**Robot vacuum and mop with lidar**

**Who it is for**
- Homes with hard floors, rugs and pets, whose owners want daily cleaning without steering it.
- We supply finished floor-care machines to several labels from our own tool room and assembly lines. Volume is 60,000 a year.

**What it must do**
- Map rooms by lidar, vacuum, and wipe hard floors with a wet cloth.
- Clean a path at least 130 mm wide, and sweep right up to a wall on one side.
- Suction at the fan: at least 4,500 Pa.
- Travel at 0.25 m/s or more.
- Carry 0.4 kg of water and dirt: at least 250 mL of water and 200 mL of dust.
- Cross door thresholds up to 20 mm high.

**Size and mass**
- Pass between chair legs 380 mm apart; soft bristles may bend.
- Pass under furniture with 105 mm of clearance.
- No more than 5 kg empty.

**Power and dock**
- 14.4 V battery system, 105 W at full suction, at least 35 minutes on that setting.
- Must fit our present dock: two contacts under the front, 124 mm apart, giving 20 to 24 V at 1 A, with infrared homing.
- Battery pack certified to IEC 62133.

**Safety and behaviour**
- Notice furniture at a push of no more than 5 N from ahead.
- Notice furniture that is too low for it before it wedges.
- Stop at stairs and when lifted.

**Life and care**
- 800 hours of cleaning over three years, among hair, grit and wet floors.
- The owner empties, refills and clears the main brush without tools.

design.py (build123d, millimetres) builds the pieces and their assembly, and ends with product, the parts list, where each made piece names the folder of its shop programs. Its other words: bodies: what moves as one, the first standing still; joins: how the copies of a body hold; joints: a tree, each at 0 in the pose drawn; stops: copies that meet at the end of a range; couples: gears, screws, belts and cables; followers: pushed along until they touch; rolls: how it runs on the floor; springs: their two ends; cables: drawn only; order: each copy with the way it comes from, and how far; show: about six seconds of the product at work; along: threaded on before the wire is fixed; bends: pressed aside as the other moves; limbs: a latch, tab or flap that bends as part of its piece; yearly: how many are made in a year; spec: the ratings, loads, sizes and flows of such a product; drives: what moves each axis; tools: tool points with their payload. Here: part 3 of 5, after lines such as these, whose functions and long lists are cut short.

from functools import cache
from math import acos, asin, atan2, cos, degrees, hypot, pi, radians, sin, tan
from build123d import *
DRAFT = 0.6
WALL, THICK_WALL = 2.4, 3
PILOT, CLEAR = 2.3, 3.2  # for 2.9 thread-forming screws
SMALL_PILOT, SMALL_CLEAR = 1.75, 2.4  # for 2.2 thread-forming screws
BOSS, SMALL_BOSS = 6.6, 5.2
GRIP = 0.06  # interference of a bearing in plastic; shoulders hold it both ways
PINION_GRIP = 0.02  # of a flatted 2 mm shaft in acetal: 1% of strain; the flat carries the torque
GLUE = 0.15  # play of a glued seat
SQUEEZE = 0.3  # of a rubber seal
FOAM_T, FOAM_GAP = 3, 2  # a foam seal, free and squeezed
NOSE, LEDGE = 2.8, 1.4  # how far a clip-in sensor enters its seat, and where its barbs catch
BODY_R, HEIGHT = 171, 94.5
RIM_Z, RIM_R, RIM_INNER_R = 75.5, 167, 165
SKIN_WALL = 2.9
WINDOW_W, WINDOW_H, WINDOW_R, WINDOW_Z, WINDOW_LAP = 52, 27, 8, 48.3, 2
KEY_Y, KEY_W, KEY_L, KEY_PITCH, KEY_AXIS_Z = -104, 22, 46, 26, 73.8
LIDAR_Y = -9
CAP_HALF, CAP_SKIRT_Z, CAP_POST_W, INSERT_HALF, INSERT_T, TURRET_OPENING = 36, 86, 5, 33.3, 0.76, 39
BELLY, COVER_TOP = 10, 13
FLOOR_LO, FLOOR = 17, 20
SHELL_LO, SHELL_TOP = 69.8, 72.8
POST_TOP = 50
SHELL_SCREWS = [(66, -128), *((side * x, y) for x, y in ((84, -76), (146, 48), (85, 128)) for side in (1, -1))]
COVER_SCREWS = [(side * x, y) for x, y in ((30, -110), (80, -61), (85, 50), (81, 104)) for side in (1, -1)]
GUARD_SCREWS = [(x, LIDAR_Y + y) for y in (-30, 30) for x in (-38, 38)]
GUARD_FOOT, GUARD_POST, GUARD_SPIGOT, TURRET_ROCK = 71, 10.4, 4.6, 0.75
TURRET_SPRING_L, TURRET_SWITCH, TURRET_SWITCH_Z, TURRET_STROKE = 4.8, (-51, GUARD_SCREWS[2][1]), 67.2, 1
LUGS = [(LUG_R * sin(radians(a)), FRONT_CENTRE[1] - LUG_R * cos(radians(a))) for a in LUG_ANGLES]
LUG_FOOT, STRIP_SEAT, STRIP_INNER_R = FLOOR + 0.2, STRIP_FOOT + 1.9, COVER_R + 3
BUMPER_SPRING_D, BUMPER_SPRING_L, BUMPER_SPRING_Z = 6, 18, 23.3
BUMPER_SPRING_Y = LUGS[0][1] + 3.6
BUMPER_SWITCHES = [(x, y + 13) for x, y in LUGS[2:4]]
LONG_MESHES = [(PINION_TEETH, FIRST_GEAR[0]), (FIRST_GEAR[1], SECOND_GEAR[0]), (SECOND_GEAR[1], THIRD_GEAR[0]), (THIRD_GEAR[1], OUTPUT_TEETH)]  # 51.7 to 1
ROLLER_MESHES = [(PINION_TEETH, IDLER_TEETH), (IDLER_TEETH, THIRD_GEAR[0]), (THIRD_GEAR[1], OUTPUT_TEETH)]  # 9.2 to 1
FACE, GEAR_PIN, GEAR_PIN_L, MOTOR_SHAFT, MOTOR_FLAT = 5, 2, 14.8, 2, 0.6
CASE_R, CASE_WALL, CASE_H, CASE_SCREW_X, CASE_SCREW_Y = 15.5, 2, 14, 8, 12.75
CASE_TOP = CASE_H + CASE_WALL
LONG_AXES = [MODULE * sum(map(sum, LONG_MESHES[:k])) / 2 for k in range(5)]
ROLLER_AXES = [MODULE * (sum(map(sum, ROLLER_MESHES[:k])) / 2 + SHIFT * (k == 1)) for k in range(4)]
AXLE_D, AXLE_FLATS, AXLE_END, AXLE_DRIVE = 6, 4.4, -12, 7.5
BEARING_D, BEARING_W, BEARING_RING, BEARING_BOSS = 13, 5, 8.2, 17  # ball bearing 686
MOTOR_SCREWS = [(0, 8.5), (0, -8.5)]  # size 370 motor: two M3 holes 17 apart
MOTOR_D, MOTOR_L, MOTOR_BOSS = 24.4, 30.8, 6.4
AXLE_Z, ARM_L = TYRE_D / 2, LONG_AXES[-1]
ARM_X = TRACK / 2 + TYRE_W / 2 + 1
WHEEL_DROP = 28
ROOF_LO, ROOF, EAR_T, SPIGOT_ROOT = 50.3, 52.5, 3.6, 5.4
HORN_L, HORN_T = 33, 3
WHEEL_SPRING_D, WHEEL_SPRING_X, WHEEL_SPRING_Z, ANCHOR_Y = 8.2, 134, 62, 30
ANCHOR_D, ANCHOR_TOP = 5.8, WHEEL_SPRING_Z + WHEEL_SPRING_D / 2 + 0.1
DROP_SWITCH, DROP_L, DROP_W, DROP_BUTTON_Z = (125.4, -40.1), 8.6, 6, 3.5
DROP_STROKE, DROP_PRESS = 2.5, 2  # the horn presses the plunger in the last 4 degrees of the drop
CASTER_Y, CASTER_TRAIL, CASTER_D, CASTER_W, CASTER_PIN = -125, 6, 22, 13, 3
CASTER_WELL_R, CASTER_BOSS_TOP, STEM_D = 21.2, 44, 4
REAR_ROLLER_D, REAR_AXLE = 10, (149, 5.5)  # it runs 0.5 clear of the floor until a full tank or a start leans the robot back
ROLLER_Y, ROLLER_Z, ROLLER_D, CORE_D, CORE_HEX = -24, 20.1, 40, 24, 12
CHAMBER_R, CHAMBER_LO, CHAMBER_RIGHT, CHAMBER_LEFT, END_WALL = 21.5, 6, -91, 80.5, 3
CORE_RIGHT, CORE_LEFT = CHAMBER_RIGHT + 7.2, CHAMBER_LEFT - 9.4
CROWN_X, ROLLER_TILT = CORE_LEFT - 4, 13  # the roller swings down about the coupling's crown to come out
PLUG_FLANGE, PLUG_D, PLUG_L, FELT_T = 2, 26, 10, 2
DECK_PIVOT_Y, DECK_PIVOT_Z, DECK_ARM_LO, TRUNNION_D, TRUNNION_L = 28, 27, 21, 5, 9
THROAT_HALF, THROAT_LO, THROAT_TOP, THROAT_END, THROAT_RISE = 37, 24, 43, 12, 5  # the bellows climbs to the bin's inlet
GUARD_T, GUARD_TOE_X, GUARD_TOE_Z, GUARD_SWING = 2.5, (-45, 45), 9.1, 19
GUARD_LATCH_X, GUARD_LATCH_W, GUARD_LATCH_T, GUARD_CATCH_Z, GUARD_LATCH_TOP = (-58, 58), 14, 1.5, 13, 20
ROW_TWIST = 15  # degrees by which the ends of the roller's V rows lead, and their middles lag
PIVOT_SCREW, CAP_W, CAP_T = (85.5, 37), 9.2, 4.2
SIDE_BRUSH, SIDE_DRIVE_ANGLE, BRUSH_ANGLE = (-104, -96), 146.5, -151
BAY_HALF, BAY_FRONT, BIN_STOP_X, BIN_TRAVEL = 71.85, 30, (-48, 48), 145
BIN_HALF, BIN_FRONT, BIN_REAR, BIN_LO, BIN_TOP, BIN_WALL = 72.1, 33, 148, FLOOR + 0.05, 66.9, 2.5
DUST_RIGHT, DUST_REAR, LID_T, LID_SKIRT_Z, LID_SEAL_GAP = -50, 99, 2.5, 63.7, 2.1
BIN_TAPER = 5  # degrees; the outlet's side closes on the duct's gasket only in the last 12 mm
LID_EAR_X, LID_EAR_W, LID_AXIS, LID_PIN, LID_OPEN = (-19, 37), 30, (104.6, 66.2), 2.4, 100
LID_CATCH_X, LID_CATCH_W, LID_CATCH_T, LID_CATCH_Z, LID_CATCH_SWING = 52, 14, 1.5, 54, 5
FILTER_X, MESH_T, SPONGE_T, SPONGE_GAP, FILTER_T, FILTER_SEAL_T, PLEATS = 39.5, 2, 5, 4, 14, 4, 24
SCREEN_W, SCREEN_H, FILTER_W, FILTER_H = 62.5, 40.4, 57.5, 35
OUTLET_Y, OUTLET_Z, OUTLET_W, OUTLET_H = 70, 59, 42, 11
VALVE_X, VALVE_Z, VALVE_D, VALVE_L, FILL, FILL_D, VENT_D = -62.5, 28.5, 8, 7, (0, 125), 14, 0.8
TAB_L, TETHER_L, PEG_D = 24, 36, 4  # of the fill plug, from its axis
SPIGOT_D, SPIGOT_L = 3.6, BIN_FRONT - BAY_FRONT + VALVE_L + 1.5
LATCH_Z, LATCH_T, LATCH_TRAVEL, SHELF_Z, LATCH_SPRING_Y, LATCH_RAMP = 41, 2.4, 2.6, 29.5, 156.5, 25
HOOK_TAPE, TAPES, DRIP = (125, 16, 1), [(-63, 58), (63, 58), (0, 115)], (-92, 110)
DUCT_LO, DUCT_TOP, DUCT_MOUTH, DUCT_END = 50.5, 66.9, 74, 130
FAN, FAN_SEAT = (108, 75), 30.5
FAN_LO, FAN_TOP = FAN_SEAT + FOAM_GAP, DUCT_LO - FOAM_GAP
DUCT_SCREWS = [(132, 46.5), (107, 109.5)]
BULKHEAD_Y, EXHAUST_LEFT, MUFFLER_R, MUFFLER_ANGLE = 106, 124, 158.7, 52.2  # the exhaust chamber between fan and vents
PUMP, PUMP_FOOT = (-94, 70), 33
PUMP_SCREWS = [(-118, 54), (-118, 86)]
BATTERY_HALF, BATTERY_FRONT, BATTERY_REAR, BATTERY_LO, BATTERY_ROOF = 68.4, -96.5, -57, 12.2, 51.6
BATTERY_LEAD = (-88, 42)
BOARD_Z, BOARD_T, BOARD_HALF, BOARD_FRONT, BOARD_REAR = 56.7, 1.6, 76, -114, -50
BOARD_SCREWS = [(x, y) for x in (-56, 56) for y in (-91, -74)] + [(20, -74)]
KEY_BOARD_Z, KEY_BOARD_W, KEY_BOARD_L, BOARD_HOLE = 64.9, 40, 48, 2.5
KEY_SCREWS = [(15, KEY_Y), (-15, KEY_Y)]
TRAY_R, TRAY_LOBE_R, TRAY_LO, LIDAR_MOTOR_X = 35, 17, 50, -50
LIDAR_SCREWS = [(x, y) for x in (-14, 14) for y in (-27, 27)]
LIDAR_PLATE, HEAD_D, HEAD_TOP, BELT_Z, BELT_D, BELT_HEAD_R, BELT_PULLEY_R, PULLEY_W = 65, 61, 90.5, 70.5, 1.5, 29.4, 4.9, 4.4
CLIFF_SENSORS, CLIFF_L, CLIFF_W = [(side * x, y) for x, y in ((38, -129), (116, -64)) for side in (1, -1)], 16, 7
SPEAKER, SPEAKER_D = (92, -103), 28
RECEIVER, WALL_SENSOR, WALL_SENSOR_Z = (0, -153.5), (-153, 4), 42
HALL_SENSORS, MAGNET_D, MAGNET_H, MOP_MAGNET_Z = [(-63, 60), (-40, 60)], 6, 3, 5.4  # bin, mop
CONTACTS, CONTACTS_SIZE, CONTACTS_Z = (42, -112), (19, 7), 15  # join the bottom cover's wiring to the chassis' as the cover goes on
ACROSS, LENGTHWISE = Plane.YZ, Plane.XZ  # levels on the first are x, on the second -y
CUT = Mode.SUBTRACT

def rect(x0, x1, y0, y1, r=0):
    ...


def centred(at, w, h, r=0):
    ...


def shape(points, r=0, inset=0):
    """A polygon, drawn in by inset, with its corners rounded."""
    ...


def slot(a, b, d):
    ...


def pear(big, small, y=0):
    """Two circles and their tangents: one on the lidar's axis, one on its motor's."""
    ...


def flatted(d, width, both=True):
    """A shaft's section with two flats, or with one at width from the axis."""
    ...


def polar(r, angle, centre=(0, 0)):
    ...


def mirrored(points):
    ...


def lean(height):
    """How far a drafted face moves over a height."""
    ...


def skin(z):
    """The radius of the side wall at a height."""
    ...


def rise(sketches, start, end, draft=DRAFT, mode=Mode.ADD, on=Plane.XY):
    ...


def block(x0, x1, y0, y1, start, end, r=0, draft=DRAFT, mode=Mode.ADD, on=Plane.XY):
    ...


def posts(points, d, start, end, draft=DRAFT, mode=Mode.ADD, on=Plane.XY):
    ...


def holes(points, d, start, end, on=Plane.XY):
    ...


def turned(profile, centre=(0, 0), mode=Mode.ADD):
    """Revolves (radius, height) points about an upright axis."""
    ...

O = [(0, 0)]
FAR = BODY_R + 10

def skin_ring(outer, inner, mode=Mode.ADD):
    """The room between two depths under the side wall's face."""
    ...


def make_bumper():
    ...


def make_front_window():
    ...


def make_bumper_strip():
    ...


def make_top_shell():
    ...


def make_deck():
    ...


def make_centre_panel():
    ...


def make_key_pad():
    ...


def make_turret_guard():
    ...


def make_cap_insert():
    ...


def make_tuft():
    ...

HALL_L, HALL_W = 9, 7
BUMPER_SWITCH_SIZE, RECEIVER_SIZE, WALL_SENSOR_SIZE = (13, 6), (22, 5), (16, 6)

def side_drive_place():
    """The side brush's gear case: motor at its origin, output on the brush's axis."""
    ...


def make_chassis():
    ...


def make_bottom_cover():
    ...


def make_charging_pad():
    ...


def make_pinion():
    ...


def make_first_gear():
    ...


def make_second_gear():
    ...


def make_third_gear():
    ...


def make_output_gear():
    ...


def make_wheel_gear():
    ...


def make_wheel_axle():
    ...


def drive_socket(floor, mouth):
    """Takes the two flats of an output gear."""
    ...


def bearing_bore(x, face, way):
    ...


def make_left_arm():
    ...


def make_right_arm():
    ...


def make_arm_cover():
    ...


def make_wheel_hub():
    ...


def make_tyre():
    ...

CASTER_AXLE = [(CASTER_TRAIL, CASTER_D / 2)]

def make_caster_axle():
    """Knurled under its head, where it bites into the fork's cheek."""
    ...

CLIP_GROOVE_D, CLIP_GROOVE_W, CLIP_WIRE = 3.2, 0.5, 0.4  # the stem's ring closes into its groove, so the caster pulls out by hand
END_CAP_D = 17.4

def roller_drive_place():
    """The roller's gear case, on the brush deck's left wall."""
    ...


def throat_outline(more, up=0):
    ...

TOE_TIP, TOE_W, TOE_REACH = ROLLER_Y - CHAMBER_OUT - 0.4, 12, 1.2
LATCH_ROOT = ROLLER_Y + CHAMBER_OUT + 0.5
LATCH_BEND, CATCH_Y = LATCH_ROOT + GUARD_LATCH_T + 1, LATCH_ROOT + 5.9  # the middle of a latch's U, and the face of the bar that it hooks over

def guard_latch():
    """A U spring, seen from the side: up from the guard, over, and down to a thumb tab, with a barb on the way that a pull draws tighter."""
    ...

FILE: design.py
def make_roller_guard():
    """Two toes hook over the deck's front; two latches, pinched forward, let its rear swing down."""
    lo, front, rear = CHAMBER_LO - GUARD_T, TOE_TIP - TOE_REACH - 1.4, LATCH_ROOT + GUARD_LATCH_T
    heel = TOE_TIP - TOE_REACH - 0.2
    with BuildPart() as guard:
        block(CHAMBER_RIGHT, CHAMBER_LEFT - 0.5, front, rear, lo, CHAMBER_LO, 4, 0)
        block(CORE_RIGHT - 1, CORE_LEFT + 1, ROLLER_Y - 15.5, ROLLER_Y + 15.5, lo, CHAMBER_LO, 3, 0, CUT)
        rise([rect(x - 1.3, x + 1.3, ROLLER_Y - 16, ROLLER_Y + 16) for x in GUARD_BARS], lo, CHAMBER_LO, 0)
        block(CHAMBER_RIGHT + 0.2, CHAMBER_RIGHT + 2.5, ROLLER_Y - 6, ROLLER_Y + 6, CHAMBER_LO, ROLLER_Z - END_CAP_D / 2 - 0.1)  # holds the end cap up
        rise([rect(x - TOE_W / 2 - 2.4, x + TOE_W / 2 + 2.4, heel - 2, heel + 2) for x in GUARD_TOE_X], lo, CHAMBER_LO, 0)
        rise([rect(x - TOE_W / 2, x + TOE_W / 2, heel - 2, heel) for x in GUARD_TOE_X], CHAMBER_LO, GUARD_TOE_Z + 2)
        rise([rect(x - TOE_W / 2, x + TOE_W / 2, heel, TOE_TIP + 0.6) for x in GUARD_TOE_X], lo, CHAMBER_LO, 0, CUT)
        for x in GUARD_TOE_X:
            rise(shape([(heel - 1, GUARD_TOE_Z), (TOE_TIP, GUARD_TOE_Z), (TOE_TIP, GUARD_TOE_Z + 0.6), (TOE_TIP - 0.8, GUARD_TOE_Z + 2), (heel - 1, GUARD_TOE_Z + 2)]), x - TOE_W / 2 + 0.3, x + TOE_W / 2 - 0.3, 0, on=ACROSS)
        rise(shape([(heel - 2.1, lo), (front + 3.4, lo), (front, CHAMBER_LO - 0.6), (heel - 2.1, CHAMBER_LO - 0.6)]), CHAMBER_RIGHT, CHAMBER_LEFT, 0, CUT, ACROSS)  # ramp for thresholds
        with BuildPart():
            rise(guard_latch(), CHAMBER_RIGHT, CHAMBER_LEFT, 0, on=ACROSS)
            rise([centred((x, CATCH_Y), GUARD_LATCH_W, 20) for x in GUARD_LATCH_X], lo, GUARD_LATCH_TOP + 3, mode=Mode.INTERSECT)
    return guard.part


CORE_L = CORE_LEFT - CORE_RIGHT
GUARD_BARS = [CORE_RIGHT + CORE_L * k / 3 for k in (1, 2)]
SCRAPER = [(-1.5, 0), (2.5, 0), (2.5, -1), (0.9, -1), (-0.6, -3.2), (-1.5, -3.2), (-0.5, -1), (-1.5, -1)]


def make_scraper():
    with BuildPart() as scraper:
        rise(shape(SCRAPER), 0, CORE_L, 0)
    return scraper.part


SLOT_ROOT, SLOT_NECK, SLOTS = 8.3, 10.5, 6


def foot(play):
    """The T foot of a blade or bristle strip, from its neck on one side round to the other."""
    return [(SLOT_NECK + play, 0.7 + play), (SLOT_NECK + play, 1.8 + play), (SLOT_ROOT - play, 1.8 + play), (SLOT_ROOT - play, -1.8 - play), (SLOT_NECK + play, -1.8 - play), (SLOT_NECK + play, -0.7 - play)]


def core_outline():
    """The roller's section: a ring with six T slots."""
    r, mouth = CORE_D / 2, degrees(asin(0.8 / (CORE_D / 2)))
    points = []
    for k in range(SLOTS):
        a, step = 360 * k / SLOTS, 360 / SLOTS
        points += [tuple(Vector(p).rotate(Axis.Z, a))[:2] for p in foot(0.1)[::-1]]
        points += [polar(r, a + mouth + (step - 2 * mouth) * i / 6) for i in range(7)]
    return points


def hexagon(across):
    return [polar(across / 2 / cos(radians(30)), a) for a in range(30, 390, 60)]


def make_roller_core():
    with BuildPart() as core:
        rise(shape(core_outline()), 0, CORE_L, 0)
        rise(shape(hexagon(CORE_HEX)), 0, CORE_L, 0, CUT)
    return core.part


V_ROW = [(0, ROW_TWIST), (CORE_L / 2, -ROW_TWIST), (CORE_L, ROW_TWIST)]  # where along the core a row's tip stands at which angle: it sweeps dirt to the throat


def make_roller_blade():
    root = CORE_D / 2 + 0.3
    with BuildPart() as blade:
        rise(shape([*foot(0), (root, -0.7), (root, 0.7)]), 0, CORE_L, 0)
        tips = [(z, polar(ROLLER_D / 2 - 0.2, angle)) for z, angle in V_ROW]
        loft([Pos(0, 0, z) * shape([(root, 0.7), (root, -0.7), (x, y - 0.55), (x, y + 0.55)]).face() for z, (x, y) in tips], ruled=True)
        rise([slot((ROLLER_D / 2 - 4, x - CORE_RIGHT), (ROLLER_D, x - CORE_RIGHT), 4.5) for x in GUARD_BARS], -6, 6, 0, CUT, LENGTHWISE)  # the guard's bars pass here
    return blade.part


def make_bristle_strip():
    count, root = 30, CORE_D / 2 + 0.7
    with BuildPart() as strip:
        rise(shape([*foot(0), (root + 0.5, -0.7), (root + 0.5, 0.7)]), 0, CORE_L, 0)
        for k in range(count):
            share = (k + 0.5) / count
            base, tip = Vector(root, 0, CORE_L * share), Vector(*polar(ROLLER_D / 2 - 0.4, ROW_TWIST * (4 * abs(share - 0.5) - 1)), CORE_L * share)
            posts(O, 2, 0, (tip - base).length, 0, on=Plane(base, z_dir=tip - base))
    return strip.part


CROWN, NECK_D = CROWN_X - CHAMBER_LEFT, 8


def make_roller_coupling():
    """A crowned hexagon on the gearbox's shaft; it drives the core's bore and lets the roller tilt."""
    land, mouth, across = 0.5, AXLE_END + AXLE_DRIVE, CORE_HEX - 0.3
    with BuildPart() as coupling:
        rise(shape(hexagon(across)), CROWN - land, CROWN + land, 0)
        rise(shape(hexagon(across)), CROWN + land, CROWN + land + 6, ROLLER_TILT + 2)
        rise(shape(hexagon(across)), CROWN - land, CROWN - land - 2, ROLLER_TILT + 2)
        posts(O, NECK_D, CROWN, mouth, 0)
        drive_socket(AXLE_END, mouth)
        holes(O, SMALL_CLEAR, AXLE_END - 1.8, AXLE_END)
        holes(O, 4.8, CROWN - land - 2, AXLE_END - 1.8)
    return coupling.part


END_BEARING = PLUG_FLANGE + 1.2


def make_idle_plug():
    with BuildPart() as plug:
        posts(O, PLUG_D, 0, PLUG_FLANGE, 0)  # closes the core's slots
        rise(shape(hexagon(CORE_HEX - GLUE / 2)), 0, -PLUG_L)
        posts(O, 7.6, PLUG_FLANGE, END_BEARING, 0)
        posts(O, AXLE_D + GRIP / 2, END_BEARING, END_BEARING + BEARING_W - 0.3, 0)  # seat of a 686 bearing
        posts(O, 7.5, -PLUG_L, 0, mode=CUT)
        posts(O, 2.8, 0, END_BEARING + 3, mode=CUT)
    return plug.part


def make_end_cap():
    with BuildPart() as cap:
        posts(O, END_CAP_D + 0.05, 0, BEARING_W + 1.8)
        bearing_bore(0, 0, 1)
        holes(O, BEARING_D - 2, BEARING_W, BEARING_W + 0.5)
    return cap.part


def make_pivot_cap():
    y = PIVOT_SCREW[1]
    with BuildPart() as cap:
        block(-CAP_W / 2, CAP_W / 2, DECK_PIVOT_Y - y - 5, 4.5, 0, CAP_T, 2)
        holes([(DECK_PIVOT_Y - y, 0)], TRUNNION_D + 0.25, -5, 5, ACROSS)
        holes(O, CLEAR, 0, CAP_T)
    return cap.part


BELLOWS_FRONT, BELLOWS_T, FLANGE_W = THROAT_END - 6, 1.1, 3.6
BELLOWS_END = BAY_FRONT + BELLOWS_T
BELLOWS_FOLDS = [(BELLOWS_FRONT, 0, 0), *((THROAT_END + 1 + 3 * k, 1.6 * (k % 2), THROAT_RISE * k / 4) for k in range(5)), (BELLOWS_END, 0, THROAT_RISE)]  # y, depth and rise


def make_bellows():
    with BuildPart() as bellows:
        loft([LENGTHWISE.offset(-y) * throat_outline(BELLOWS_T - fold, up).face() for y, fold, up in BELLOWS_FOLDS], ruled=True)
        rise(throat_outline(FLANGE_W, THROAT_RISE), -BAY_FRONT, -BELLOWS_END, 0, on=LENGTHWISE)
        loft([LENGTHWISE.offset(-y) * throat_outline(-fold, up).face() for y, fold, up in BELLOWS_FOLDS], ruled=True, mode=CUT)
    return bellows.part


# Bin and tank
BIN_INNER = BIN_HALF - BIN_WALL
DUST_FRONT, BIN_FLOOR = BIN_FRONT + BIN_WALL - 0.2, BIN_LO + THICK_WALL
TANK = [(-BIN_INNER, DUST_FRONT), (DUST_RIGHT - BIN_WALL, DUST_FRONT), (DUST_RIGHT - BIN_WALL, DUST_REAR + BIN_WALL), (BIN_INNER, DUST_REAR + BIN_WALL), (BIN_INNER, BIN_REAR - WALL), (-BIN_INNER, BIN_REAR - WALL)]
FILTER_END = FILTER_X + MESH_T + SPONGE_GAP + FILTER_T  # the sponge is squeezed, and holds all three filters in their guides
FILTER_SEAL_X = FILTER_END - (FILTER_T + FILTER_SEAL_T) / 2
INLET_Z = (THROAT_LO + THROAT_TOP) / 2 + THROAT_RISE
VALVE = [(VALVE_X, VALVE_Z)]


def tapered(x, y):
    """A point on the line through x that follows the bin's outlet side."""
    return x - (DUST_REAR - y) * tan(radians(BIN_TAPER)), y


def dust_corners(inset=0.0):
    front, rear = DUST_FRONT + inset, DUST_REAR - inset
    return [(DUST_RIGHT + inset, front), tapered(BIN_INNER - inset, front), tapered(BIN_INNER - inset, rear), (DUST_RIGHT + inset, rear)]


def make_bin():
    with BuildPart() as tub:
        outline = [(-BIN_HALF, BIN_FRONT - 0.6), tapered(BIN_HALF, BIN_FRONT - 0.6), (BIN_HALF, DUST_REAR), (BIN_HALF, BIN_REAR + 0.6), (-BIN_HALF, BIN_REAR + 0.6)]
        rise(shape(outline, 3), BIN_TOP, BIN_LO)
        block(-FAR, FAR, BIN_FRONT, BIN_REAR, BIN_TOP, BIN_LO, draft=0, mode=Mode.INTERSECT)
        rise([shape(dust_corners(), 1.5), shape(TANK, 1.5)], BIN_TOP, BIN_FLOOR, mode=CUT)
        guides = [rect(x0, x1, y0, y1) for x0, x1 in ((FILTER_X - 2.2, FILTER_X), (FILTER_END, FILTER_END + 2.2)) for y0, y1 in ((DUST_FRONT - 1, DUST_FRONT + 5), (DUST_REAR - 5, DUST_REAR + 1))]
        rise(guides, BIN_FLOOR, LID_SKIRT_Z - 0.3)
        rise(throat_outline(-2.5, THROAT_RISE), -BIN_FRONT, -DUST_FRONT - 1, 0, CUT, LENGTHWISE)
        holes(VALVE, VALVE_D, -BIN_FRONT, -DUST_FRONT - 1, LENGTHWISE)
        rise(centred((OUTLET_Y, OUTLET_Z), OUTLET_W, OUTLET_H, 2), FILTER_END + 3, BIN_HALF, 0, CUT, ACROSS)
        lug = [(BIN_FRONT, LID_CATCH_Z), (BIN_FRONT - 0.9, LID_CATCH_Z), (BIN_FRONT - 0.9, LID_CATCH_Z + 0.8), (BIN_FRONT, LID_CATCH_Z + 3)]
        rise(shape(lug), LID_CATCH_X - 4, LID_CATCH_X + 4, 0, on=ACROSS)  # for the lid's catch
        posts(HALL_SENSORS[:1], 9.6, BIN_FLOOR, BIN_FLOOR + 1.6, 0)
        holes(HALL_SENSORS[:1], MAGNET_D + GLUE, BIN_LO, BIN_LO + MAGNET_H)
    return tub.part


LID_TOP, LID_EAR_LO, LID_SCREW_Z = BIN_TOP + LID_T, BIN_TOP + 1.3, LID_AXIS[1] + LID_PIN / 2 + 0.1
LID_HINGES = list(zip(LID_EAR_X, (-1, 1)))  # each ear's pin points outward
LID_SCREWS = [(x + side * (LID_EAR_W / 2 + 6), LID_AXIS[0] + 1) for x, side in LID_HINGES]
PEG = (FILL[0] - TETHER_L, FILL[1])


def make_tank_lid():
    """Clear, so that a laser welds it through onto the smoked bin, on the full width of every wall."""
    y, z = LID_AXIS
    floor, wall = z - LID_PIN / 2 - 0.4, DUST_REAR + BIN_WALL + 0.15
    stop = y + (LID_TOP - z) * tan(radians(LID_OPEN / 2))  # the open lid leans on this edge
    with BuildPart() as lid:
        rise(shape([(-BIN_HALF, BIN_FRONT), (DUST_RIGHT, BIN_FRONT), (DUST_RIGHT, DUST_REAR), (BIN_HALF, DUST_REAR), (BIN_HALF, BIN_REAR), (-BIN_HALF, BIN_REAR)], 1.5), BIN_TOP, LID_TOP, 0)
        rise(shape([(DUST_REAR - 0.1, BIN_TOP + 0.85), (DUST_REAR + 1, LID_TOP), (DUST_REAR - 0.1, LID_TOP)]), DUST_RIGHT, BIN_HALF, 0, CUT, ACROSS)
        rise(shape(TANK, 1.5, 0.15), BIN_TOP, BIN_TOP - 2, 0)
        rise(shape(TANK, 1, 1.7), BIN_TOP, BIN_TOP - 2, 0, CUT)
        # the fill plug's well, the groove for its tether, and a finger dish under its tab
        dish = rect(FILL[0] + 13, FILL[0] + TAB_L + 15, FILL[1] - 9, FILL[1] + 9, 5)
        posts([FILL], FILL_D + 12, BIN_TOP, BIN_TOP - LID_T, 0)
        rise(slot(PEG, (FILL[0] + 13, FILL[1]), 14), BIN_TOP, BIN_TOP - LID_T, 0)
        rise(rect(FILL[0] + 11, FILL[0] + TAB_L + 17, FILL[1] - 11, FILL[1] + 11, 7), BIN_TOP, BIN_TOP - 7)
        posts([PEG], PEG_D + 4, BIN_TOP - LID_T, BIN_TOP - 6.5)
        holes([FILL], FILL_D + 7.5, LID_TOP, BIN_TOP)
        rise(slot(PEG, (FILL[0] + 13, FILL[1]), 10), LID_TOP, BIN_TOP, 0, CUT)
        rise(dish, LID_TOP, BIN_TOP - 5, mode=CUT)
        holes([FILL], FILL_D, BIN_TOP, BIN_TOP - LID_T)
        posts([PEG], PEG_D, BIN_TOP, BIN_TOP - 4.5, mode=CUT)
        # pockets and grooves for the bin lid's ears and pins, and blind bosses for the screws that keep them in
        for (x, side), screw in zip(LID_HINGES, LID_SCREWS):
            half = LID_EAR_W / 2 + 0.25
            block(x - side * (half + 1.8), screw[0], wall, stop + 1.8, BIN_TOP, floor - 1.6)
            posts([screw], 7.6, BIN_TOP, BIN_TOP - 1.6, 0)
            posts([screw], SMALL_BOSS, BIN_TOP, LID_SCREW_Z - 8.6)
            block(x - half, x + half, DUST_REAR - 1, stop, LID_TOP, LID_EAR_LO - 0.1, mode=CUT)
            block(x - half, x + half, wall + 1.45, stop, LID_TOP, floor, mode=CUT)
            rise(slot((y, z), (y, LID_TOP), LID_PIN + 0.2), x, x + side * (half + 4), 0, CUT, ACROSS)
        holes(LID_SCREWS, 7.4, LID_TOP, LID_SCREW_Z)
        posts(LID_SCREWS, SMALL_PILOT + lean(7.2), LID_SCREW_Z, LID_SCREW_Z - 7.2, mode=CUT)
    return lid.part


LID_CATCH_Y, LID_CATCH_LO = BIN_FRONT - 0.15, LID_CATCH_Z - 5


def make_bin_lid():
    y, z = LID_AXIS
    rear, r = DUST_REAR - 0.5, LID_PIN / 2
    with BuildPart() as lid:
        rise(shape([(DUST_RIGHT + 0.2, BIN_FRONT), tapered(BIN_HALF, BIN_FRONT), tapered(BIN_HALF, rear), (DUST_RIGHT + 0.2, rear)], 2), BIN_TOP, LID_TOP, 0)
        # a skirt for the lid's seal, and a bar that presses on the filter's seal
        rise(shape(dust_corners(LID_SEAL_GAP), 1.5), BIN_TOP, LID_SKIRT_Z, 0)
        rise(shape(dust_corners(LID_SEAL_GAP + 1.6), 1), BIN_TOP, LID_SKIRT_Z, 0, CUT)
        block(FILTER_SEAL_X, FILTER_SEAL_X + FILTER_SEAL_T, DUST_FRONT + LID_SEAL_GAP + 0.5, DUST_REAR - LID_SEAL_GAP - 0.5, BIN_TOP, LID_SKIRT_Z, draft=0)
        for x, side in LID_HINGES:
            block(x - LID_EAR_W / 2, x + LID_EAR_W / 2, rear - 1, y + r, LID_EAR_LO, LID_TOP, draft=0)
            block(x - LID_EAR_W / 2, x + LID_EAR_W / 2, y - r, y + r, z, LID_EAR_LO, draft=0)
            posts([LID_AXIS], LID_PIN, x - side * LID_EAR_W / 2, x + side * (LID_EAR_W / 2 + 4), 0, on=ACROSS)
        # a loop that springs over the bin's lug, with a lip for a fingertip
        left, right, face = LID_CATCH_X + LID_CATCH_W / 2, LID_CATCH_X - LID_CATCH_W / 2, LID_CATCH_Y - LID_CATCH_T
        block(right, left, face - lean(BIN_TOP - LID_CATCH_Z), BIN_FRONT + 1, BIN_TOP, LID_TOP, draft=0)
        block(right, left, face - lean(BIN_TOP - LID_CATCH_Z), LID_CATCH_Y + lean(BIN_TOP - LID_CATCH_Z), BIN_TOP, LID_CATCH_LO)
        block(right + 0.2, left - 0.2, face - 3, face + 0.5, LID_CATCH_LO, LID_CATCH_LO + 2, draft=0)
        block(LID_CATCH_X - 4.2, LID_CATCH_X + 4.2, LID_CATCH_Z - 0.1, BIN_TOP - 1, 1 - face, -BIN_FRONT, draft=0, mode=CUT, on=LENGTHWISE)
    return lid.part


def make_lid_seal():
    with BuildPart() as seal:
        rise(shape(dust_corners(LID_SEAL_GAP - FOAM_T), 2.5), 0, FOAM_T, 0)
        rise(shape(dust_corners(LID_SEAL_GAP), 1.5), 0, FOAM_T, 0, CUT)
    return seal.part


FASCIA_LO, FASCIA_TOP, GRIP_LO = FLOOR + 0.3, LID_TOP, LATCH_Z - 2
LATCH_BACK, TONGUE_HALF, BLADE_HALF = BIN_REAR + 0.25, 10, 6


def make_bin_fascia():
    with BuildPart() as fascia:
        skin_ring(0, 40)
        block(-BIN_HALF + 0.5, BIN_HALF - 0.5, FASCIA_LO, FASCIA_TOP, -BIN_REAR, -FAR, mode=Mode.INTERSECT, on=LENGTHWISE)
        with BuildPart(mode=CUT):
            skin_ring(WALL, 40)
            block(-BIN_HALF + 2.7, BIN_HALF - 2.7, FASCIA_LO + LID_T, BIN_TOP, -BIN_REAR, -FAR, mode=Mode.INTERSECT, on=LENGTHWISE)
            block(-16, 16, SHELF_Z - 2.2, SHELF_Z + lean(FAR - LATCH_SPRING_Y), -FAR, -BIN_REAR, mode=CUT, on=LENGTHWISE)
        block(-22, 22, GRIP_LO, BIN_TOP - 3, -RIM_INNER_R + 3, -FAR, 4, 0, CUT, LENGTHWISE)  # finger opening
        guide = -LATCH_BACK - LATCH_T - 0.25
        block(-TONGUE_HALF - 0.2, TONGUE_HALF + 0.2, BIN_TOP - 1, FASCIA_TOP, -BIN_REAR, guide, draft=0, mode=CUT, on=LENGTHWISE)
        block(-BLADE_HALF - 0.2, BLADE_HALF + 0.2, SHELF_Z - 3, SHELF_Z + 1, -BIN_REAR, guide, draft=0, mode=CUT, on=LENGTHWISE)
    return fascia.part


def make_bin_latch():
    """Two fingertips press its paddle down, and pull the bin out by the paddle's lip."""
    front, rear, tip, end = LATCH_BACK, LATCH_BACK + LATCH_T, SHELL_LO + 2, RIM_INNER_R + 0.5
    with BuildPart() as latch:
        block(-18, 18, front, end, LATCH_Z, LATCH_Z + WALL, draft=0)
        block(-18, 18, end - WALL, end, LATCH_Z + WALL, LATCH_Z + WALL + 3, draft=0)
        block(-14, 14, front, rear, LATCH_Z, BIN_TOP - 0.03)
        block(-TONGUE_HALF, TONGUE_HALF, front + lean(BIN_TOP - LATCH_Z), rear - lean(BIN_TOP - LATCH_Z), BIN_TOP - 0.03, tip)
        rise(shape([(front, tip - 1.6 * tan(radians(LATCH_RAMP))), (front + 1.6, tip), (front, tip)]), -12, 12, 0, CUT, ACROSS)
        block(-9, 9, front, rear, LATCH_Z, SHELF_Z + LATCH_TRAVEL - 0.07)
        block(-BLADE_HALF, BLADE_HALF, front + lean(9), rear - lean(9), SHELF_Z + LATCH_TRAVEL - 0.07, SHELF_Z - 4)
        posts([(0, LATCH_SPRING_Y)], 3.6, LATCH_Z, LATCH_Z - 6)
    return latch.part


def make_fill_plug():
    r = FILL_D / 2 + SQUEEZE
    with BuildPart() as plug:
        turned([(0, 2.4), (10, 2.4), (10.2, 0), (r, 0), (r, -LID_T), (r + 0.3, -LID_T - 0.5), (r - 1, -5), (r - 2.2, -5), (r - 2.4, 0), (0, 0)])
        rise(slot((11, 0), (TAB_L - 4.5, 0), 9), 0, 2.4, 0)  # pull tab
        block(-TETHER_L, -9, -2.5, 2.5, 0, 1.2, draft=0)  # tether, and the peg that keeps it
        posts([(-TETHER_L, 0)], 8, 0, 2.4, 0)
        posts([(-TETHER_L, 0)], PEG_D + 2 * SQUEEZE, 0, -4, 0)
        holes(O, VENT_D, 0, 2.4)  # lets air in as the pump draws
    return plug.part


def make_tank_valve():
    """A bought grommet with a slit valve, held open by the spigot; it shuts when the bin is pulled out."""
    r, bore, wall = VALVE_D / 2 + SQUEEZE, SPIGOT_D / 2 - SQUEEZE, DUST_FRONT - BIN_FRONT + lean(BIN_TOP - VALVE_Z)
    with BuildPart() as valve:
        turned([(bore + 0.6, -1.2), (5.5, -1.2), (5.5, 0), (r, 0), (r, wall), (r + 0.4, wall + 0.2), (2.4, VALVE_L), (bore, VALVE_L), (bore, 0)])
    return valve.part


# Fan duct
DUCT_HALF, DUCT_WALL = OUTLET_W / 2 + 4, 2.2
FAN_EYE = 28


def duct_outline(inset):
    with BuildSketch() as sketch:
        front, rear = OUTLET_Y - DUCT_HALF + inset, OUTLET_Y + DUCT_HALF - inset
        add(shape([tapered(DUCT_MOUTH + inset, front), (DUCT_END - inset, front), (DUCT_END - inset, rear), tapered(DUCT_MOUTH + inset, rear)]))
        fillet(sketch.vertices().group_by(Axis.X)[-1], 14 - inset)
    return sketch.sketch

def make_duct():
    with BuildPart() as duct:
        # the roof of the exhaust chamber, with a rib over the fan's outlet; an ear for the other screw
        posts(O, 2 * (skin(DUCT_LO) - SKIN_WALL - 0.5), DUCT_LO, DUCT_LO + WALL, 0)
        block(BAY_HALF + 3.6, EXHAUST_LEFT, OUTLET_Y, FAR, DUCT_LO, DUCT_LO + WALL, draft=0, mode=Mode.INTERSECT)
        holes(SHELL_SCREWS[-2:-1], 11, DUCT_LO, DUCT_LO + WALL)
        block(BAY_HALF + 4, FAN[0] - 7.8, BULKHEAD_Y + 0.4, BULKHEAD_Y + 2.2, DUCT_LO, FAN_TOP + 0.4, draft=0)
        x, y = DUCT_SCREWS[0]
        rise(slot((x - 8, y + 8), (x, y), 9), DUCT_LO, DUCT_LO + WALL, 0)
        rise(duct_outline(0), DUCT_LO, DUCT_TOP)
        rise(duct_outline(DUCT_WALL), DUCT_TOP, DUCT_LO + DUCT_WALL, mode=CUT)
        rise(centred((OUTLET_Y, OUTLET_Z), OUTLET_W, OUTLET_H, 2), DUCT_MOUTH - 6, DUCT_MOUTH + 3, 0, CUT, ACROSS)
        holes([FAN], FAN_EYE, DUCT_LO, DUCT_LO + DUCT_WALL)
        holes(DUCT_SCREWS, CLEAR, DUCT_LO, DUCT_LO + WALL)
    return duct.part


def make_duct_lid():
    with BuildPart() as lid:
        rise(duct_outline(0.15), DUCT_TOP, DUCT_TOP + LID_T, 0)
        rise(duct_outline(DUCT_WALL + 0.15), DUCT_TOP, DUCT_TOP - 1.5, 0)
        rise(duct_outline(DUCT_WALL + 1.65), DUCT_TOP, DUCT_TOP - 1.5, 0, CUT)
    return lid.part


# Pieces cut from sheet (length, width, corner radius, thickness; a frame also has a window)
SHEET_PIECES = {
    "duct gasket": ((OUTLET_W + 8, OUTLET_H + 6.4, 3, FOAM_T), (OUTLET_W, OUTLET_H, 1)),
    "inlet gasket": ((2 * (THROAT_HALF + FLANGE_W), THROAT_TOP - THROAT_LO + 2 * FLANGE_W, 5 + FLANGE_W, FOAM_T), (2 * THROAT_HALF - 4, THROAT_TOP - THROAT_LO - 4, 3)),
    "filter seal": ((FILTER_W + 2 * FILTER_SEAL_T, FILTER_H + 2 * FILTER_SEAL_T, 2, FILTER_SEAL_T), (FILTER_W, FILTER_H, 1)),
    "muffler": ((54, DUCT_LO - FLOOR, 2, 5), None),
    "battery pad": ((100, 30, 3, 2), None),
    "sponge filter": ((SCREEN_W, SCREEN_H, 2, SPONGE_T), None),
    "inlet flap": ((2 * THROAT_HALF, 22, 3, 1), None),
}
SHEET_RINGS = {  # outside, bore, thickness
    "fan mount": (58, 46, FOAM_T),
    "fan gasket": (FAN_EYE + 10, FAN_EYE, FOAM_T),
    "felt ring": (PLUG_D - 1, BEARING_BOSS + 1, FELT_T),
    "felt washer": (BEARING_BOSS - 1, NECK_D + 0.2, 1.5),
    "roller ring": (PLUG_D, 14.2, PLUG_FLANGE),
}


def make_sheet_piece(name):
    (length, width, r, t), window = SHEET_PIECES[name]
    with BuildPart() as piece:
        rise(centred((0, 0), length, width, r), 0, t, 0)
        if window:
            rise(centred((0, 0), *window), 0, t, 0, CUT)
    return piece.part


def make_ring(outer, inner, height):
    with BuildPart() as ring:
        posts(O, outer, 0, height, 0)
        holes(O, inner, 0, height)
    return ring.part


def make_sheet_ring(name):
    return make_ring(*SHEET_RINGS[name])


# Coil springs (wire, outside diameter, active coils, free length, fitted length)
WHEEL_SPRING_Y = -ARM_L + HORN_T / 2 - lean(WHEEL_SPRING_X - ARM_X - 4)
WHEEL_SPRING_TENSION = 3  # N, wound into its closed coils
SPRINGS = {
    "wheel": (1, WHEEL_SPRING_D, 42, 55.5, round(ANCHOR_Y - ANCHOR_D / 2 - WHEEL_SPRING_Y, 1)),
    "bumper": (0.5, BUMPER_SPRING_D, 11, 23, BUMPER_SPRING_L),
    "latch": (0.5, 6, 8, 15.5, LATCH_Z - SHELF_Z),  # two more press the mop: 3.3 N, and 5 N with its weight
    "turret": (0.4, 6, 3, 6.5, TURRET_SPRING_L),
}


def make_spring(name):
    wire, outer, _, _, fitted = SPRINGS[name]
    return make_ring(outer, outer - 2 * wire, fitted)


# Boards
def make_main_board():
    with BuildPart() as board:
        block(-BOARD_HALF, BOARD_HALF, BOARD_FRONT, BOARD_REAR, 0, BOARD_T, 3, 0)
        holes(BOARD_SCREWS, BOARD_HOLE, 0, BOARD_T)
    return board.part


def make_key_board():
    with BuildPart() as board:
        rise(centred((0, KEY_Y), KEY_BOARD_W, KEY_BOARD_L, 3), 0, BOARD_T, 0)
        holes(KEY_SCREWS, BOARD_HOLE, 0, BOARD_T)
    return board.part


def make_lidar_pulley():
    with BuildPart() as pulley:
        r, half = BELT_PULLEY_R - BELT_D / 2, PULLEY_W / 2
        turned([(0, -half), (r + 1.4, -half), (r + 1.4, -1.3), (r, -0.5), (r, 0.5), (r + 1.4, 1.3), (r + 1.4, half), (0, half)])
        rise(flatted(MOTOR_SHAFT - PINION_GRIP, MOTOR_FLAT, both=False), -half, half, 0, CUT)
    return pulley.part


def make_screw(d, length, tapping=True, flange=0):
    head, high = (1.9 * d, 0.83 * d) if tapping else (1.87 * d if d > 2 else 4, 0.8 * d)
    tip = [(0.1 * d, -length), (d / 2, 0.8 * d - length)] if tapping else [(0.38 * d, -length), (d / 2, 0.12 * d - length)]
    with BuildPart() as screw:
        turned([(0, -length), *tip, (d / 2, 0), (head / 2, 0), (head / 2, 0.55 * high), (0.32 * head, high), (0, high)])
        if flange:
            posts(O, flange, 0, 0.8, 0)
        rise([centred((0, 0), d, d / 4), centred((0, 0), d / 4, d)], high, 0.35 * high, 0, CUT)
    return screw.part


def make_pin(d, length):
    with BuildPart() as pin:
        posts(O, d, 0, length, 0)
        chamfer(pin.edges().filter_by(GeomType.CIRCLE), d / 10)
    return pin.part


def make_grip_ring():
    with BuildPart() as ring:
        Torus(STEM_D / 2, CLIP_WIRE / 2)
        block(0, STEM_D, -1.2, 1.2, -1, 1, draft=0, mode=CUT)
    return ring.part


def make_motor(d, length, screws, thread, encoder=False):
    """A can motor with its face on z = 0 and its shaft along +z."""
    with BuildPart() as motor:
        turned([(0, 1.6), (MOTOR_BOSS / 2, 1.6), (MOTOR_BOSS / 2, 0), (d / 2 - 0.6, 0), (d / 2, -0.6), (d / 2, -length), (0, -length)])
        holes(screws, thread, 0, -4)
        if encoder:
            posts(O, d - 1, -length, -length - 1.6, 0)
            block(-2, 2, 7.5, 9, -length - 1.6, -length - 5, draft=0)
            block(-5, 5, -11, -7.5, -length - 1.6, -length - 5.5, draft=0)
        elif length > 20:
            rise([centred((x, 0), 0.5, 2) for x in (d / 2 - 3, 3 - d / 2)], -length, -length - 2.2, 0)
        holes(O, MOTOR_SHAFT + 0.06, 1.6, -length - 1.6)
    return motor.part


def make_motor_shaft(length, reach, encoder=False):
    with BuildPart() as shaft:
        posts(O, MOTOR_SHAFT, -length - 4.5 * encoder, reach, 0)
        block(-2, 2, MOTOR_FLAT, 2, 2, reach, draft=0, mode=CUT)
        if encoder:
            posts(O, 13, -length - 2.2, -length - 4.7, 0)  # eight-pole magnet
    return shaft.part


LIDAR_MOTOR_SCREWS = [(LIDAR_MOTOR_X, 8), (LIDAR_MOTOR_X, -8)]


def make_lidar_base():
    foot, top = TRAY_LO + WALL, LIDAR_PLATE + 2.5
    with BuildPart() as base:
        rise(pear(TRAY_R - 1.5, TRAY_LOBE_R - 2), LIDAR_PLATE, top, 0)
        posts(O, 50, foot + 3, LIDAR_PLATE, 0)
        posts(LIDAR_SCREWS, 5.4, foot, LIDAR_PLATE, 0)
        holes(LIDAR_SCREWS, SMALL_PILOT, foot, foot + 8.5)
        posts(O, 25, top, top + 6, 0)
        holes([(LIDAR_MOTOR_X, 0)], MOTOR_BOSS + 0.2, LIDAR_PLATE, top)
        holes(LIDAR_MOTOR_SCREWS, 2.2, LIDAR_PLATE, top)
    return base.part


def make_lidar_head():
    r, lo, groove = HEAD_D / 2, LIDAR_PLATE + 2.7, BELT_HEAD_R - BELT_D / 2
    with BuildPart() as head:
        turned([(12.55, lo), (r - 0.4, lo), (r - 0.4, BELT_Z - 1.3), (groove, BELT_Z - 0.5), (groove, BELT_Z + 0.5), (r, BELT_Z + 1.3), (r, HEAD_TOP - 1), (r - 1, HEAD_TOP), (0, HEAD_TOP), (0, lo + 5.85), (12.55, lo + 5.85)])
        for angle, d in ((8, 8), (62, 6)):  # lens and laser
            eye = Plane((0, 0, 81.5), x_dir=(*polar(1, angle), 0), z_dir=(*polar(1, angle - 90), 0))
            holes(O, d, r - 1.4, r + 1, eye)
            holes(O, d - 3, r - 3, r, eye)
    return head.part


def make_lidar_belt():
    with BuildPart() as belt:
        path = pear(BELT_HEAD_R, BELT_PULLEY_R).wire()
        with BuildSketch(Plane(path @ 0, z_dir=path % 0)):
            Circle(BELT_D / 2)
        sweep(path=path)
    return belt.part


def volute(inset):
    """A spiral that opens clockwise into an outlet toward +y."""
    points = [polar(25.5 + 6 * k / 6 - inset, 90 - 45 * k) for k in range(7)]
    with BuildSketch() as sketch:
        with BuildLine():
            for k in (0, 2, 4):
                ThreePointArc(*points[k : k + 3])
            Polyline(points[-1], (points[-1][0], 37 + inset), (-8 - inset, 37 + inset), (-8 - inset, points[0][1] - 1), points[0])
        make_face()
    return sketch.sketch


def make_fan_housing():
    with BuildPart() as fan:
        rise(volute(0), FAN_LO, FAN_TOP, 0)
        rise(volute(1.5), FAN_LO + 1.5, FAN_TOP - 1.5, 0, CUT)
        posts(O, 44, FLOOR + 1.5, FAN_LO, 0)
        holes(O, FAN_EYE - 2, FAN_TOP - 1.5, FAN_TOP)
        holes(O, 3.06, FLOOR + 3, FAN_LO + 1.5)
    return fan.part


def make_impeller():
    lo, top = FAN_LO + 2.2, FAN_TOP - 2.2
    with BuildPart() as impeller:
        turned([(0, FLOOR + 3.05), (1.5, FLOOR + 3.05), (1.5, lo), (22.5, lo), (22.5, lo + 1.2), (7, lo + 1.2), (2, lo + 7), (0, lo + 7)])
        turned([(FAN_EYE / 2 - 1, top), (FAN_EYE / 2 - 1, top - 1), (22.5, top - 3), (22.5, top - 2)])
        rise([slot(polar(12.5, a), polar(21.8, a + 35), 1) for a in range(0, 360, 40)], lo + 1.2, top - 2.2, 0)
    return impeller.part


BATTERY_L, BATTERY_H, BATTERY_Y = 135, 38, (BATTERY_FRONT + BATTERY_REAR) / 2


def make_battery():
    """Eight 18650 cells of 18.6 x 65.2 in a sleeve, with a shallow recess for the lead in one end."""
    with BuildPart() as pack:
        rise(centred((0, BATTERY_H / 2), BATTERY_H, BATTERY_H, 9.5), -BATTERY_L / 2, BATTERY_L / 2, 0, on=ACROSS)
        rise(centred((BATTERY_LEAD[0] - BATTERY_Y, BATTERY_LEAD[1] - BATTERY_LO - 2), 5, 11), BATTERY_L / 2, BATTERY_L / 2 - 1, 0, CUT, ACROSS)
    return pack.part


PUMP_Z = PUMP_FOOT + 12


def make_pump():
    x, y = PUMP
    with BuildPart() as pump:
        block(x - 7, x + 7, y - 12, y + 12, PUMP_Z - 12, PUMP_Z + 12, 3, 0)
        posts([(y, PUMP_Z)], 20, x - 7, x - 40, 0, on=ACROSS)
        posts([(x, PUMP_Z)], 3.6, -y + 19, -y - 19, 0, on=LENGTHWISE)
        holes([(x, PUMP_Z)], 2, -y + 19, -y - 19, LENGTHWISE)
        rise(slot(*PUMP_SCREWS, 9), PUMP_FOOT, PUMP_FOOT + 2.4, 0)
        holes(PUMP_SCREWS, CLEAR, PUMP_FOOT, PUMP_FOOT + 2.4)
    return pump.part


def make_spigot():
    """A bulkhead barb along z that slides into a slot in the bay's wall."""
    wall = 3.1
    with BuildPart() as spigot:
        turned([(1, -wall - 9), (1.7, -wall - 9), (2, -wall - 6), (1.6, -wall - 6), (1.6, -wall), (SPIGOT_D / 2, -wall), (SPIGOT_D / 2, SPIGOT_L - 1.2), (1.2, SPIGOT_L), (1, SPIGOT_L)])
        block(-2.9, 2.9, -3, 3, -wall, 0.05, draft=0)
        rise(centred((0, 0), 10, 6), -wall - 1.2, -wall, 0)
        rise(centred((0, 0), 10, 6), 0.05, 0.65, 0)
        holes(O, 2, -wall - 9, SPIGOT_L)
    return spigot.part


def make_drip_nozzle():
    with BuildPart() as nozzle:
        turned([(0.8, BELLY - 1), (1.5, BELLY - 1), (2.5, FLOOR_LO - 2), (2.5, FLOOR), (4, FLOOR), (4, FLOOR + 1.2), (1.6, FLOOR + 1.2), (1.6, FLOOR + 4), (2, FLOOR + 4), (1.5, FLOOR + 7), (0.8, FLOOR + 7)])
    return nozzle.part


def make_sensor(length, width, height):
    """A clip-in sensor module: a nose below z = 0 with a barbed leg at each end, a collar, and its body."""
    half = length / 2
    with BuildPart() as sensor:
        rise(centred((0, 0), length, width), -NOSE, height, 0)
        rise(centred((0, 0), length - 4, width + 1.5), 0, 1.2, 0)
        for side in (1, -1):
            block(side * (half - 1.5), side * (half - 0.8), -width, width, -NOSE, 3, draft=0, mode=CUT)
            rise(shape([(side * half, -LEDGE), (side * (half + 0.5), -LEDGE), (side * half, -NOSE)]), -width / 2, width / 2, 0, on=LENGTHWISE)
    return sensor.part


def make_hall_sensor():
    with BuildPart() as sensor:
        rise(centred((0, 0), HALL_L, HALL_W), -2.6, 2, 0)
        rise(centred((0, 0), HALL_L + 2, HALL_W + 1.5), 0, 1.2, 0)
    return sensor.part


def make_cliff_sensor():
    with BuildPart() as sensor:
        add(make_sensor(CLIFF_L, CLIFF_W, FLOOR_LO - COVER_TOP))
        holes([(-3.5, 0), (3.5, 0)], 4, -NOSE, -1)
    return sensor.part


def make_bumper_switch():
    with BuildPart() as switch:
        add(make_sensor(*BUMPER_SWITCH_SIZE, 10))
        block(-2.5, 2.5, -4, 4, 2.2, 10, draft=0, mode=CUT)
    return switch.part


def make_dock_receiver():
    eyes = [(x, WINDOW_Z - FLOOR) for x in (-7, 0, 7)]
    with BuildPart() as receiver:
        add(make_sensor(*RECEIVER_SIZE, 33))
        posts(eyes, 5, 2.5, 5, 10, on=LENGTHWISE)
    return receiver.part


def make_wall_sensor():
    with BuildPart() as sensor:
        add(make_sensor(*WALL_SENSOR_SIZE, 27))
        posts([(x, WALL_SENSOR_Z - FLOOR) for x in (-3, 3)], 4.5, -3, -7, 5, on=LENGTHWISE)
    return sensor.part


PLUNGER_W, PLUNGER_H = 2, 1.6
HORN_REACH = -ARM_L + (ROOF + DROP_BUTTON_Z + PLUNGER_H / 2 - AXLE_Z) * tan(radians(WHEEL_DROP)) + HORN_T / 2 / cos(radians(WHEEL_DROP))


def make_drop_switch():
    with BuildPart() as switch:
        add(make_sensor(DROP_L, DROP_W, 6))
        rise(centred((0, DROP_BUTTON_Z), PLUNGER_W + 0.1, PLUNGER_H + 0.1), DROP_W / 2, 0.7 - DROP_W / 2, 0, CUT, LENGTHWISE)
    return switch.part


def make_drop_plunger():
    with BuildPart() as plunger:
        rise(centred((0, DROP_BUTTON_Z), PLUNGER_W, PLUNGER_H), DROP_SWITCH[1] - HORN_REACH + DROP_PRESS, 0.7 - DROP_W / 2 + DROP_STROKE, 0, on=LENGTHWISE)
    return plunger.part


def make_turret_switch():
    with BuildPart() as switch:
        add(make_sensor(DROP_L, DROP_W, 6))
        holes(O, 2.1, -NOSE, 2)
    return switch.part


def make_turret_plunger():
    with BuildPart() as plunger:
        posts(O, 2, TURRET_SWITCH_Z - GUARD_FOOT, 2 - TURRET_STROKE, 0)
    return plunger.part


def make_contact_block():
    with BuildPart() as contacts:
        add(make_sensor(*CONTACTS_SIZE, 6))
        with Locations((0, 0, CONTACTS_Z - FLOOR)), GridLocations(2.54, 2.54, 6, 2):
            Cylinder(0.5, FLOOR - CONTACTS_Z, align=(Align.CENTER, Align.CENTER, Align.MIN))
    return contacts.part


def make_contact_plate():
    with BuildPart() as plate:
        rise(centred((0, 0), *CONTACTS_SIZE), COVER_TOP - 0.6, CONTACTS_Z, 0)
    return plate.part


def make_tact_switch():
    with BuildPart() as switch:
        rise(centred((0, 0), 6, 6), 0, 3.4, 0)
        holes(O, 3.56, 1.5, 3.4)
    return switch.part


def make_tact_button():
    with BuildPart() as button:
        posts(O, 3.5, 1.8, 4.3, 0)
    return button.part


def make_speaker():
    with BuildPart() as speaker:
        turned([(0, 1.5), (SPEAKER_D / 2 - 2.5, 0), (SPEAKER_D / 2, 0), (SPEAKER_D / 2, 3), (8, 4), (8, 6), (0, 6)])
    return speaker.part


def make_filter_frame(width, height, t, pleated):
    """The mesh screen, or the pleated fine filter, in its frame."""
    w, h = width - 4, height - 4
    with BuildPart() as frame:
        rise(centred((0, 0), width, height, 1), 0, t, 0)
        rise(centred((0, 0), w, h), 0, t, 0, CUT)
        if pleated:
            crease = [((w + 1) * (k / PLEATS / 2 - 0.5), 0.2 + (t - 2.4) * (k % 2)) for k in range(2 * PLEATS + 1)]
            rise(shape(crease + [(x, z + 2) for x, z in crease[::-1]]), -h / 2, h / 2, 0, on=LENGTHWISE)
        else:
            rise(centred((0, 0), w, h), t / 2 - 0.15, t / 2 + 0.15, 0)
            rise([centred((x, 0), 1.5, h) for x in (-w / 6, w / 6)], 0, t, 0)
    return frame.part


def make_hook_tape():
    with BuildPart() as tape:
        rise(centred((0, 0), *HOOK_TAPE[:2], 2), 0, HOOK_TAPE[2], 0)
    return tape.part


# Where the pieces stand
def at(points, z, down=False):
    """Places along z; a screw that is "down" has its head below."""
    return [Pos(x, y, z) * Rot(180 * down, 0, 0) for x, y in points]


def toward(origin, z_dir, x_dir=None):
    return Plane(origin, x_dir=x_dir, z_dir=z_dir).location


def meshed(counts, output):
    """The angles at which the gears of a row mesh, from the motor's to the output's; counts: (driver, follower) teeth for each mesh."""
    angles = [output]
    for driver, follower in counts[::-1]:
        angles.insert(0, (180 - 180 / follower - angles[0]) * follower / driver % 360)
    return angles


OVER = Pos(0, 0, CASE_TOP) * Rot(180, 0, 0)
ARMS = [toward((side * ARM_X, -ARM_L, AXLE_Z), (side, 0, 0), (0, 1, 0)) for side in (1, -1)]
SIDE_DRIVE, ROLLER_DRIVE = side_drive_place(), roller_drive_place()


def shafts(case, axes, meshes, output=0):
    return [case * Pos(x, 0) * Rot(0, 0, a) for x, a in zip(axes, meshed(meshes, output))]


LEFT, RIGHT = (shafts(arm, LONG_AXES, LONG_MESHES) for arm in ARMS)
SIDE = shafts(SIDE_DRIVE, LONG_AXES, LONG_MESHES, BRUSH_ANGLE - SIDE_DRIVE_ANGLE)
ROLL = shafts(ROLLER_DRIVE, ROLLER_AXES, ROLLER_MESHES)
BRUSH = Pos(*SIDE_BRUSH, 0) * Rot(0, 0, BRUSH_ANGLE)
CORE = ROLL[-1] * Pos(0, 0, CORE_RIGHT - CHAMBER_LEFT)
IDLE_END = CORE * Rot(180, 0, 0)
BEARINGS = [shaft[-1] * Pos(0, 0, z) for shaft in (LEFT, RIGHT, ROLL) for z in (CASE_WALL - BEARING_W, CASE_H)] + [IDLE_END * Pos(0, 0, END_BEARING)]
CASES = [(ARMS[0], LONG_AXES), (ARMS[1], LONG_AXES), (SIDE_DRIVE, LONG_AXES), (ROLLER_DRIVE, ROLLER_AXES)]
LIDAR, CASTER = Pos(0, LIDAR_Y, 0), Pos(0, CASTER_Y, 0)
FILTER_Y, FILTER_Z, SCREEN_Z = (DUST_FRONT + DUST_REAR) / 2, (BIN_FLOOR + LID_SKIRT_Z) / 2, BIN_FLOOR + SCREEN_H / 2
MUFFLER = Rot(0, 0, MUFFLER_ANGLE) * Pos(MUFFLER_R, 0, (FLOOR + DUCT_LO) / 2) * ACROSS.location  # across the vents
ANCHORS = [(side * WHEEL_SPRING_X, ANCHOR_Y) for side in (1, -1)]
DROP_SWITCHES = [DROP_SWITCH, *mirrored([DROP_SWITCH])]
PIVOT_SCREWS = [PIVOT_SCREW, *mirrored([PIVOT_SCREW])]
FLAP = toward((0, DUST_FRONT + lean(BIN_TOP - INLET_Z - 1.5), INLET_Z + 1.5), (0, cos(radians(DRAFT)), sin(radians(DRAFT))), (1, 0, 0))
DUCT_GASKET = Pos(*tapered(DUCT_MOUTH + lean(OUTLET_Z - DUCT_LO), OUTLET_Y), OUTLET_Z) * Rot(0, 0, -BIN_TAPER) * Pos(-FOAM_T, 0, 0) * ACROSS.location
TURRET_SENSOR = Pos(*TURRET_SWITCH, TURRET_SWITCH_Z) * Rot(180, 0, 0)
IDLE_AXLES = [CASTER * toward((0, *CASTER_AXLE[0]), (1, 0, 0)), toward((0, *REAR_AXLE), (1, 0, 0))]

if __name__ == "__main__":
    screw, long_screw, anchor_screw = make_screw(2.9, 9.5), make_screw(2.9, 13), make_screw(2.9, 9.5, flange=9)
    small_screw, long_small_screw, washer_screw = make_screw(2.2, 6.5), make_screw(2.2, 9.5), make_screw(2.2, 6.5, flange=7)
    pinion, first_gear, second_gear, third_gear, output_gear = make_pinion(), make_first_gear(), make_second_gear(), make_third_gear(), make_output_gear()
    arm_cover, hub, tyre = make_arm_cover(), make_wheel_hub(), make_tyre()
    wheel_gear, wheel_axle, wheel_screw, caster_axle = make_wheel_gear(), make_wheel_axle(), make_screw(3, 8, False), make_caster_axle()
    wheel_motor, wheel_shaft = make_motor(MOTOR_D, MOTOR_L, MOTOR_SCREWS, 3, True), make_motor_shaft(MOTOR_L, 8, True)
    inner_ring, outer_ring = make_ring(BEARING_RING, AXLE_D, BEARING_W), make_ring(BEARING_D, BEARING_RING + 0.1, BEARING_W)
    gear_pin, motor_screw, lidar_motor_screw = make_pin(GEAR_PIN, GEAR_PIN_L), make_screw(3, 5, False), make_screw(2, 5, False)
    pivot_cap, magnet = make_pivot_cap(), make_pin(MAGNET_D, MAGNET_H)
    blade, bristles, tuft, pad, tape = make_roller_blade(), make_bristle_strip(), make_tuft(), make_charging_pad(), make_hook_tape()
    wheel_spring, bumper_spring, latch_spring, turret_spring = make_spring("wheel"), make_spring("bumper"), make_spring("latch"), make_spring("turret")
    cliff_sensor, bumper_switch, hall_sensor = make_cliff_sensor(), make_bumper_switch(), make_hall_sensor()
    drop_switch, drop_button, tact_switch, tact_button = make_drop_switch(), make_drop_plunger(), make_tact_switch(), make_tact_button()
    home = Location((0, 0, 0))
    assembly = Compound(children=[
        home * make_chassis(),  # Chassis-1
        home * make_bottom_cover(),  # Bottom cover-1
        home * make_top_shell(),  # Top shell-1
        home * make_deck(),  # Deck-1
        home * make_centre_panel(),  # Centre panel-1
        home * make_key_pad(),  # Key pad-1
        LIDAR * make_turret_guard(),  # Turret guard-1
        Pos(0, LIDAR_Y, HEIGHT - INSERT_T) * make_cap_insert(),  # Cap insert-1
        home * make_bumper(),  # Bumper-1
        home * make_front_window(),  # Front window-1
        home * make_bumper_strip(),  # Bumper strip-1
        *[toward((x, BUMPER_SPRING_Y, BUMPER_SPRING_Z), (0, 1, 0)) * bumper_spring for x, _ in LUGS[:2]],  # Bumper spring
        *[place * bumper_switch for place in at(BUMPER_SWITCHES, FLOOR)],  # Bumper switch
        *[place * long_small_screw for place in at(LUGS, STRIP_SEAT, True)],  # Strip screw
        *[place * screw for place in at(SHELL_SCREWS, POST_TOP + WALL)],  # Shell screw
        *[place * screw for place in at(COVER_SCREWS, FLOOR_LO - WALL, True)],  # Cover screw
        *[place * washer_screw for place in at(GUARD_SCREWS[:2], SHELL_TOP + 0.1) + at(GUARD_SCREWS[2:], SHELL_TOP)],  # Guard screw
        *[place * turret_spring for place in at(GUARD_SCREWS[2:], GUARD_FOOT - TURRET_SPRING_L)],  # Turret spring
        TURRET_SENSOR * make_turret_switch(),  # Turret switch-1
        TURRET_SENSOR * make_turret_plunger(),  # Turret switch button-1
        ARMS[0] * make_left_arm(),  # Left arm-1
        ARMS[1] * make_right_arm(),  # Right arm-1
        *[arm * arm_cover for arm in ARMS],  # Arm cover
        *[place * wheel_motor for place in (ARMS[0] * Rot(0, 0, 180), ARMS[1])],  # Wheel motor
        *[shaft[0] * wheel_shaft for shaft in (LEFT, RIGHT)],  # Wheel motor shaft
        *[shaft[-1] * hub for shaft in (LEFT, RIGHT)],  # Wheel hub
        *[shaft[-1] * tyre for shaft in (LEFT, RIGHT)],  # Tyre
        *[shaft[-1] * Pos(0, 0, AXLE_END - 2.4) * Rot(180, 0, 0) * wheel_screw for shaft in (LEFT, RIGHT)],  # Wheel screw
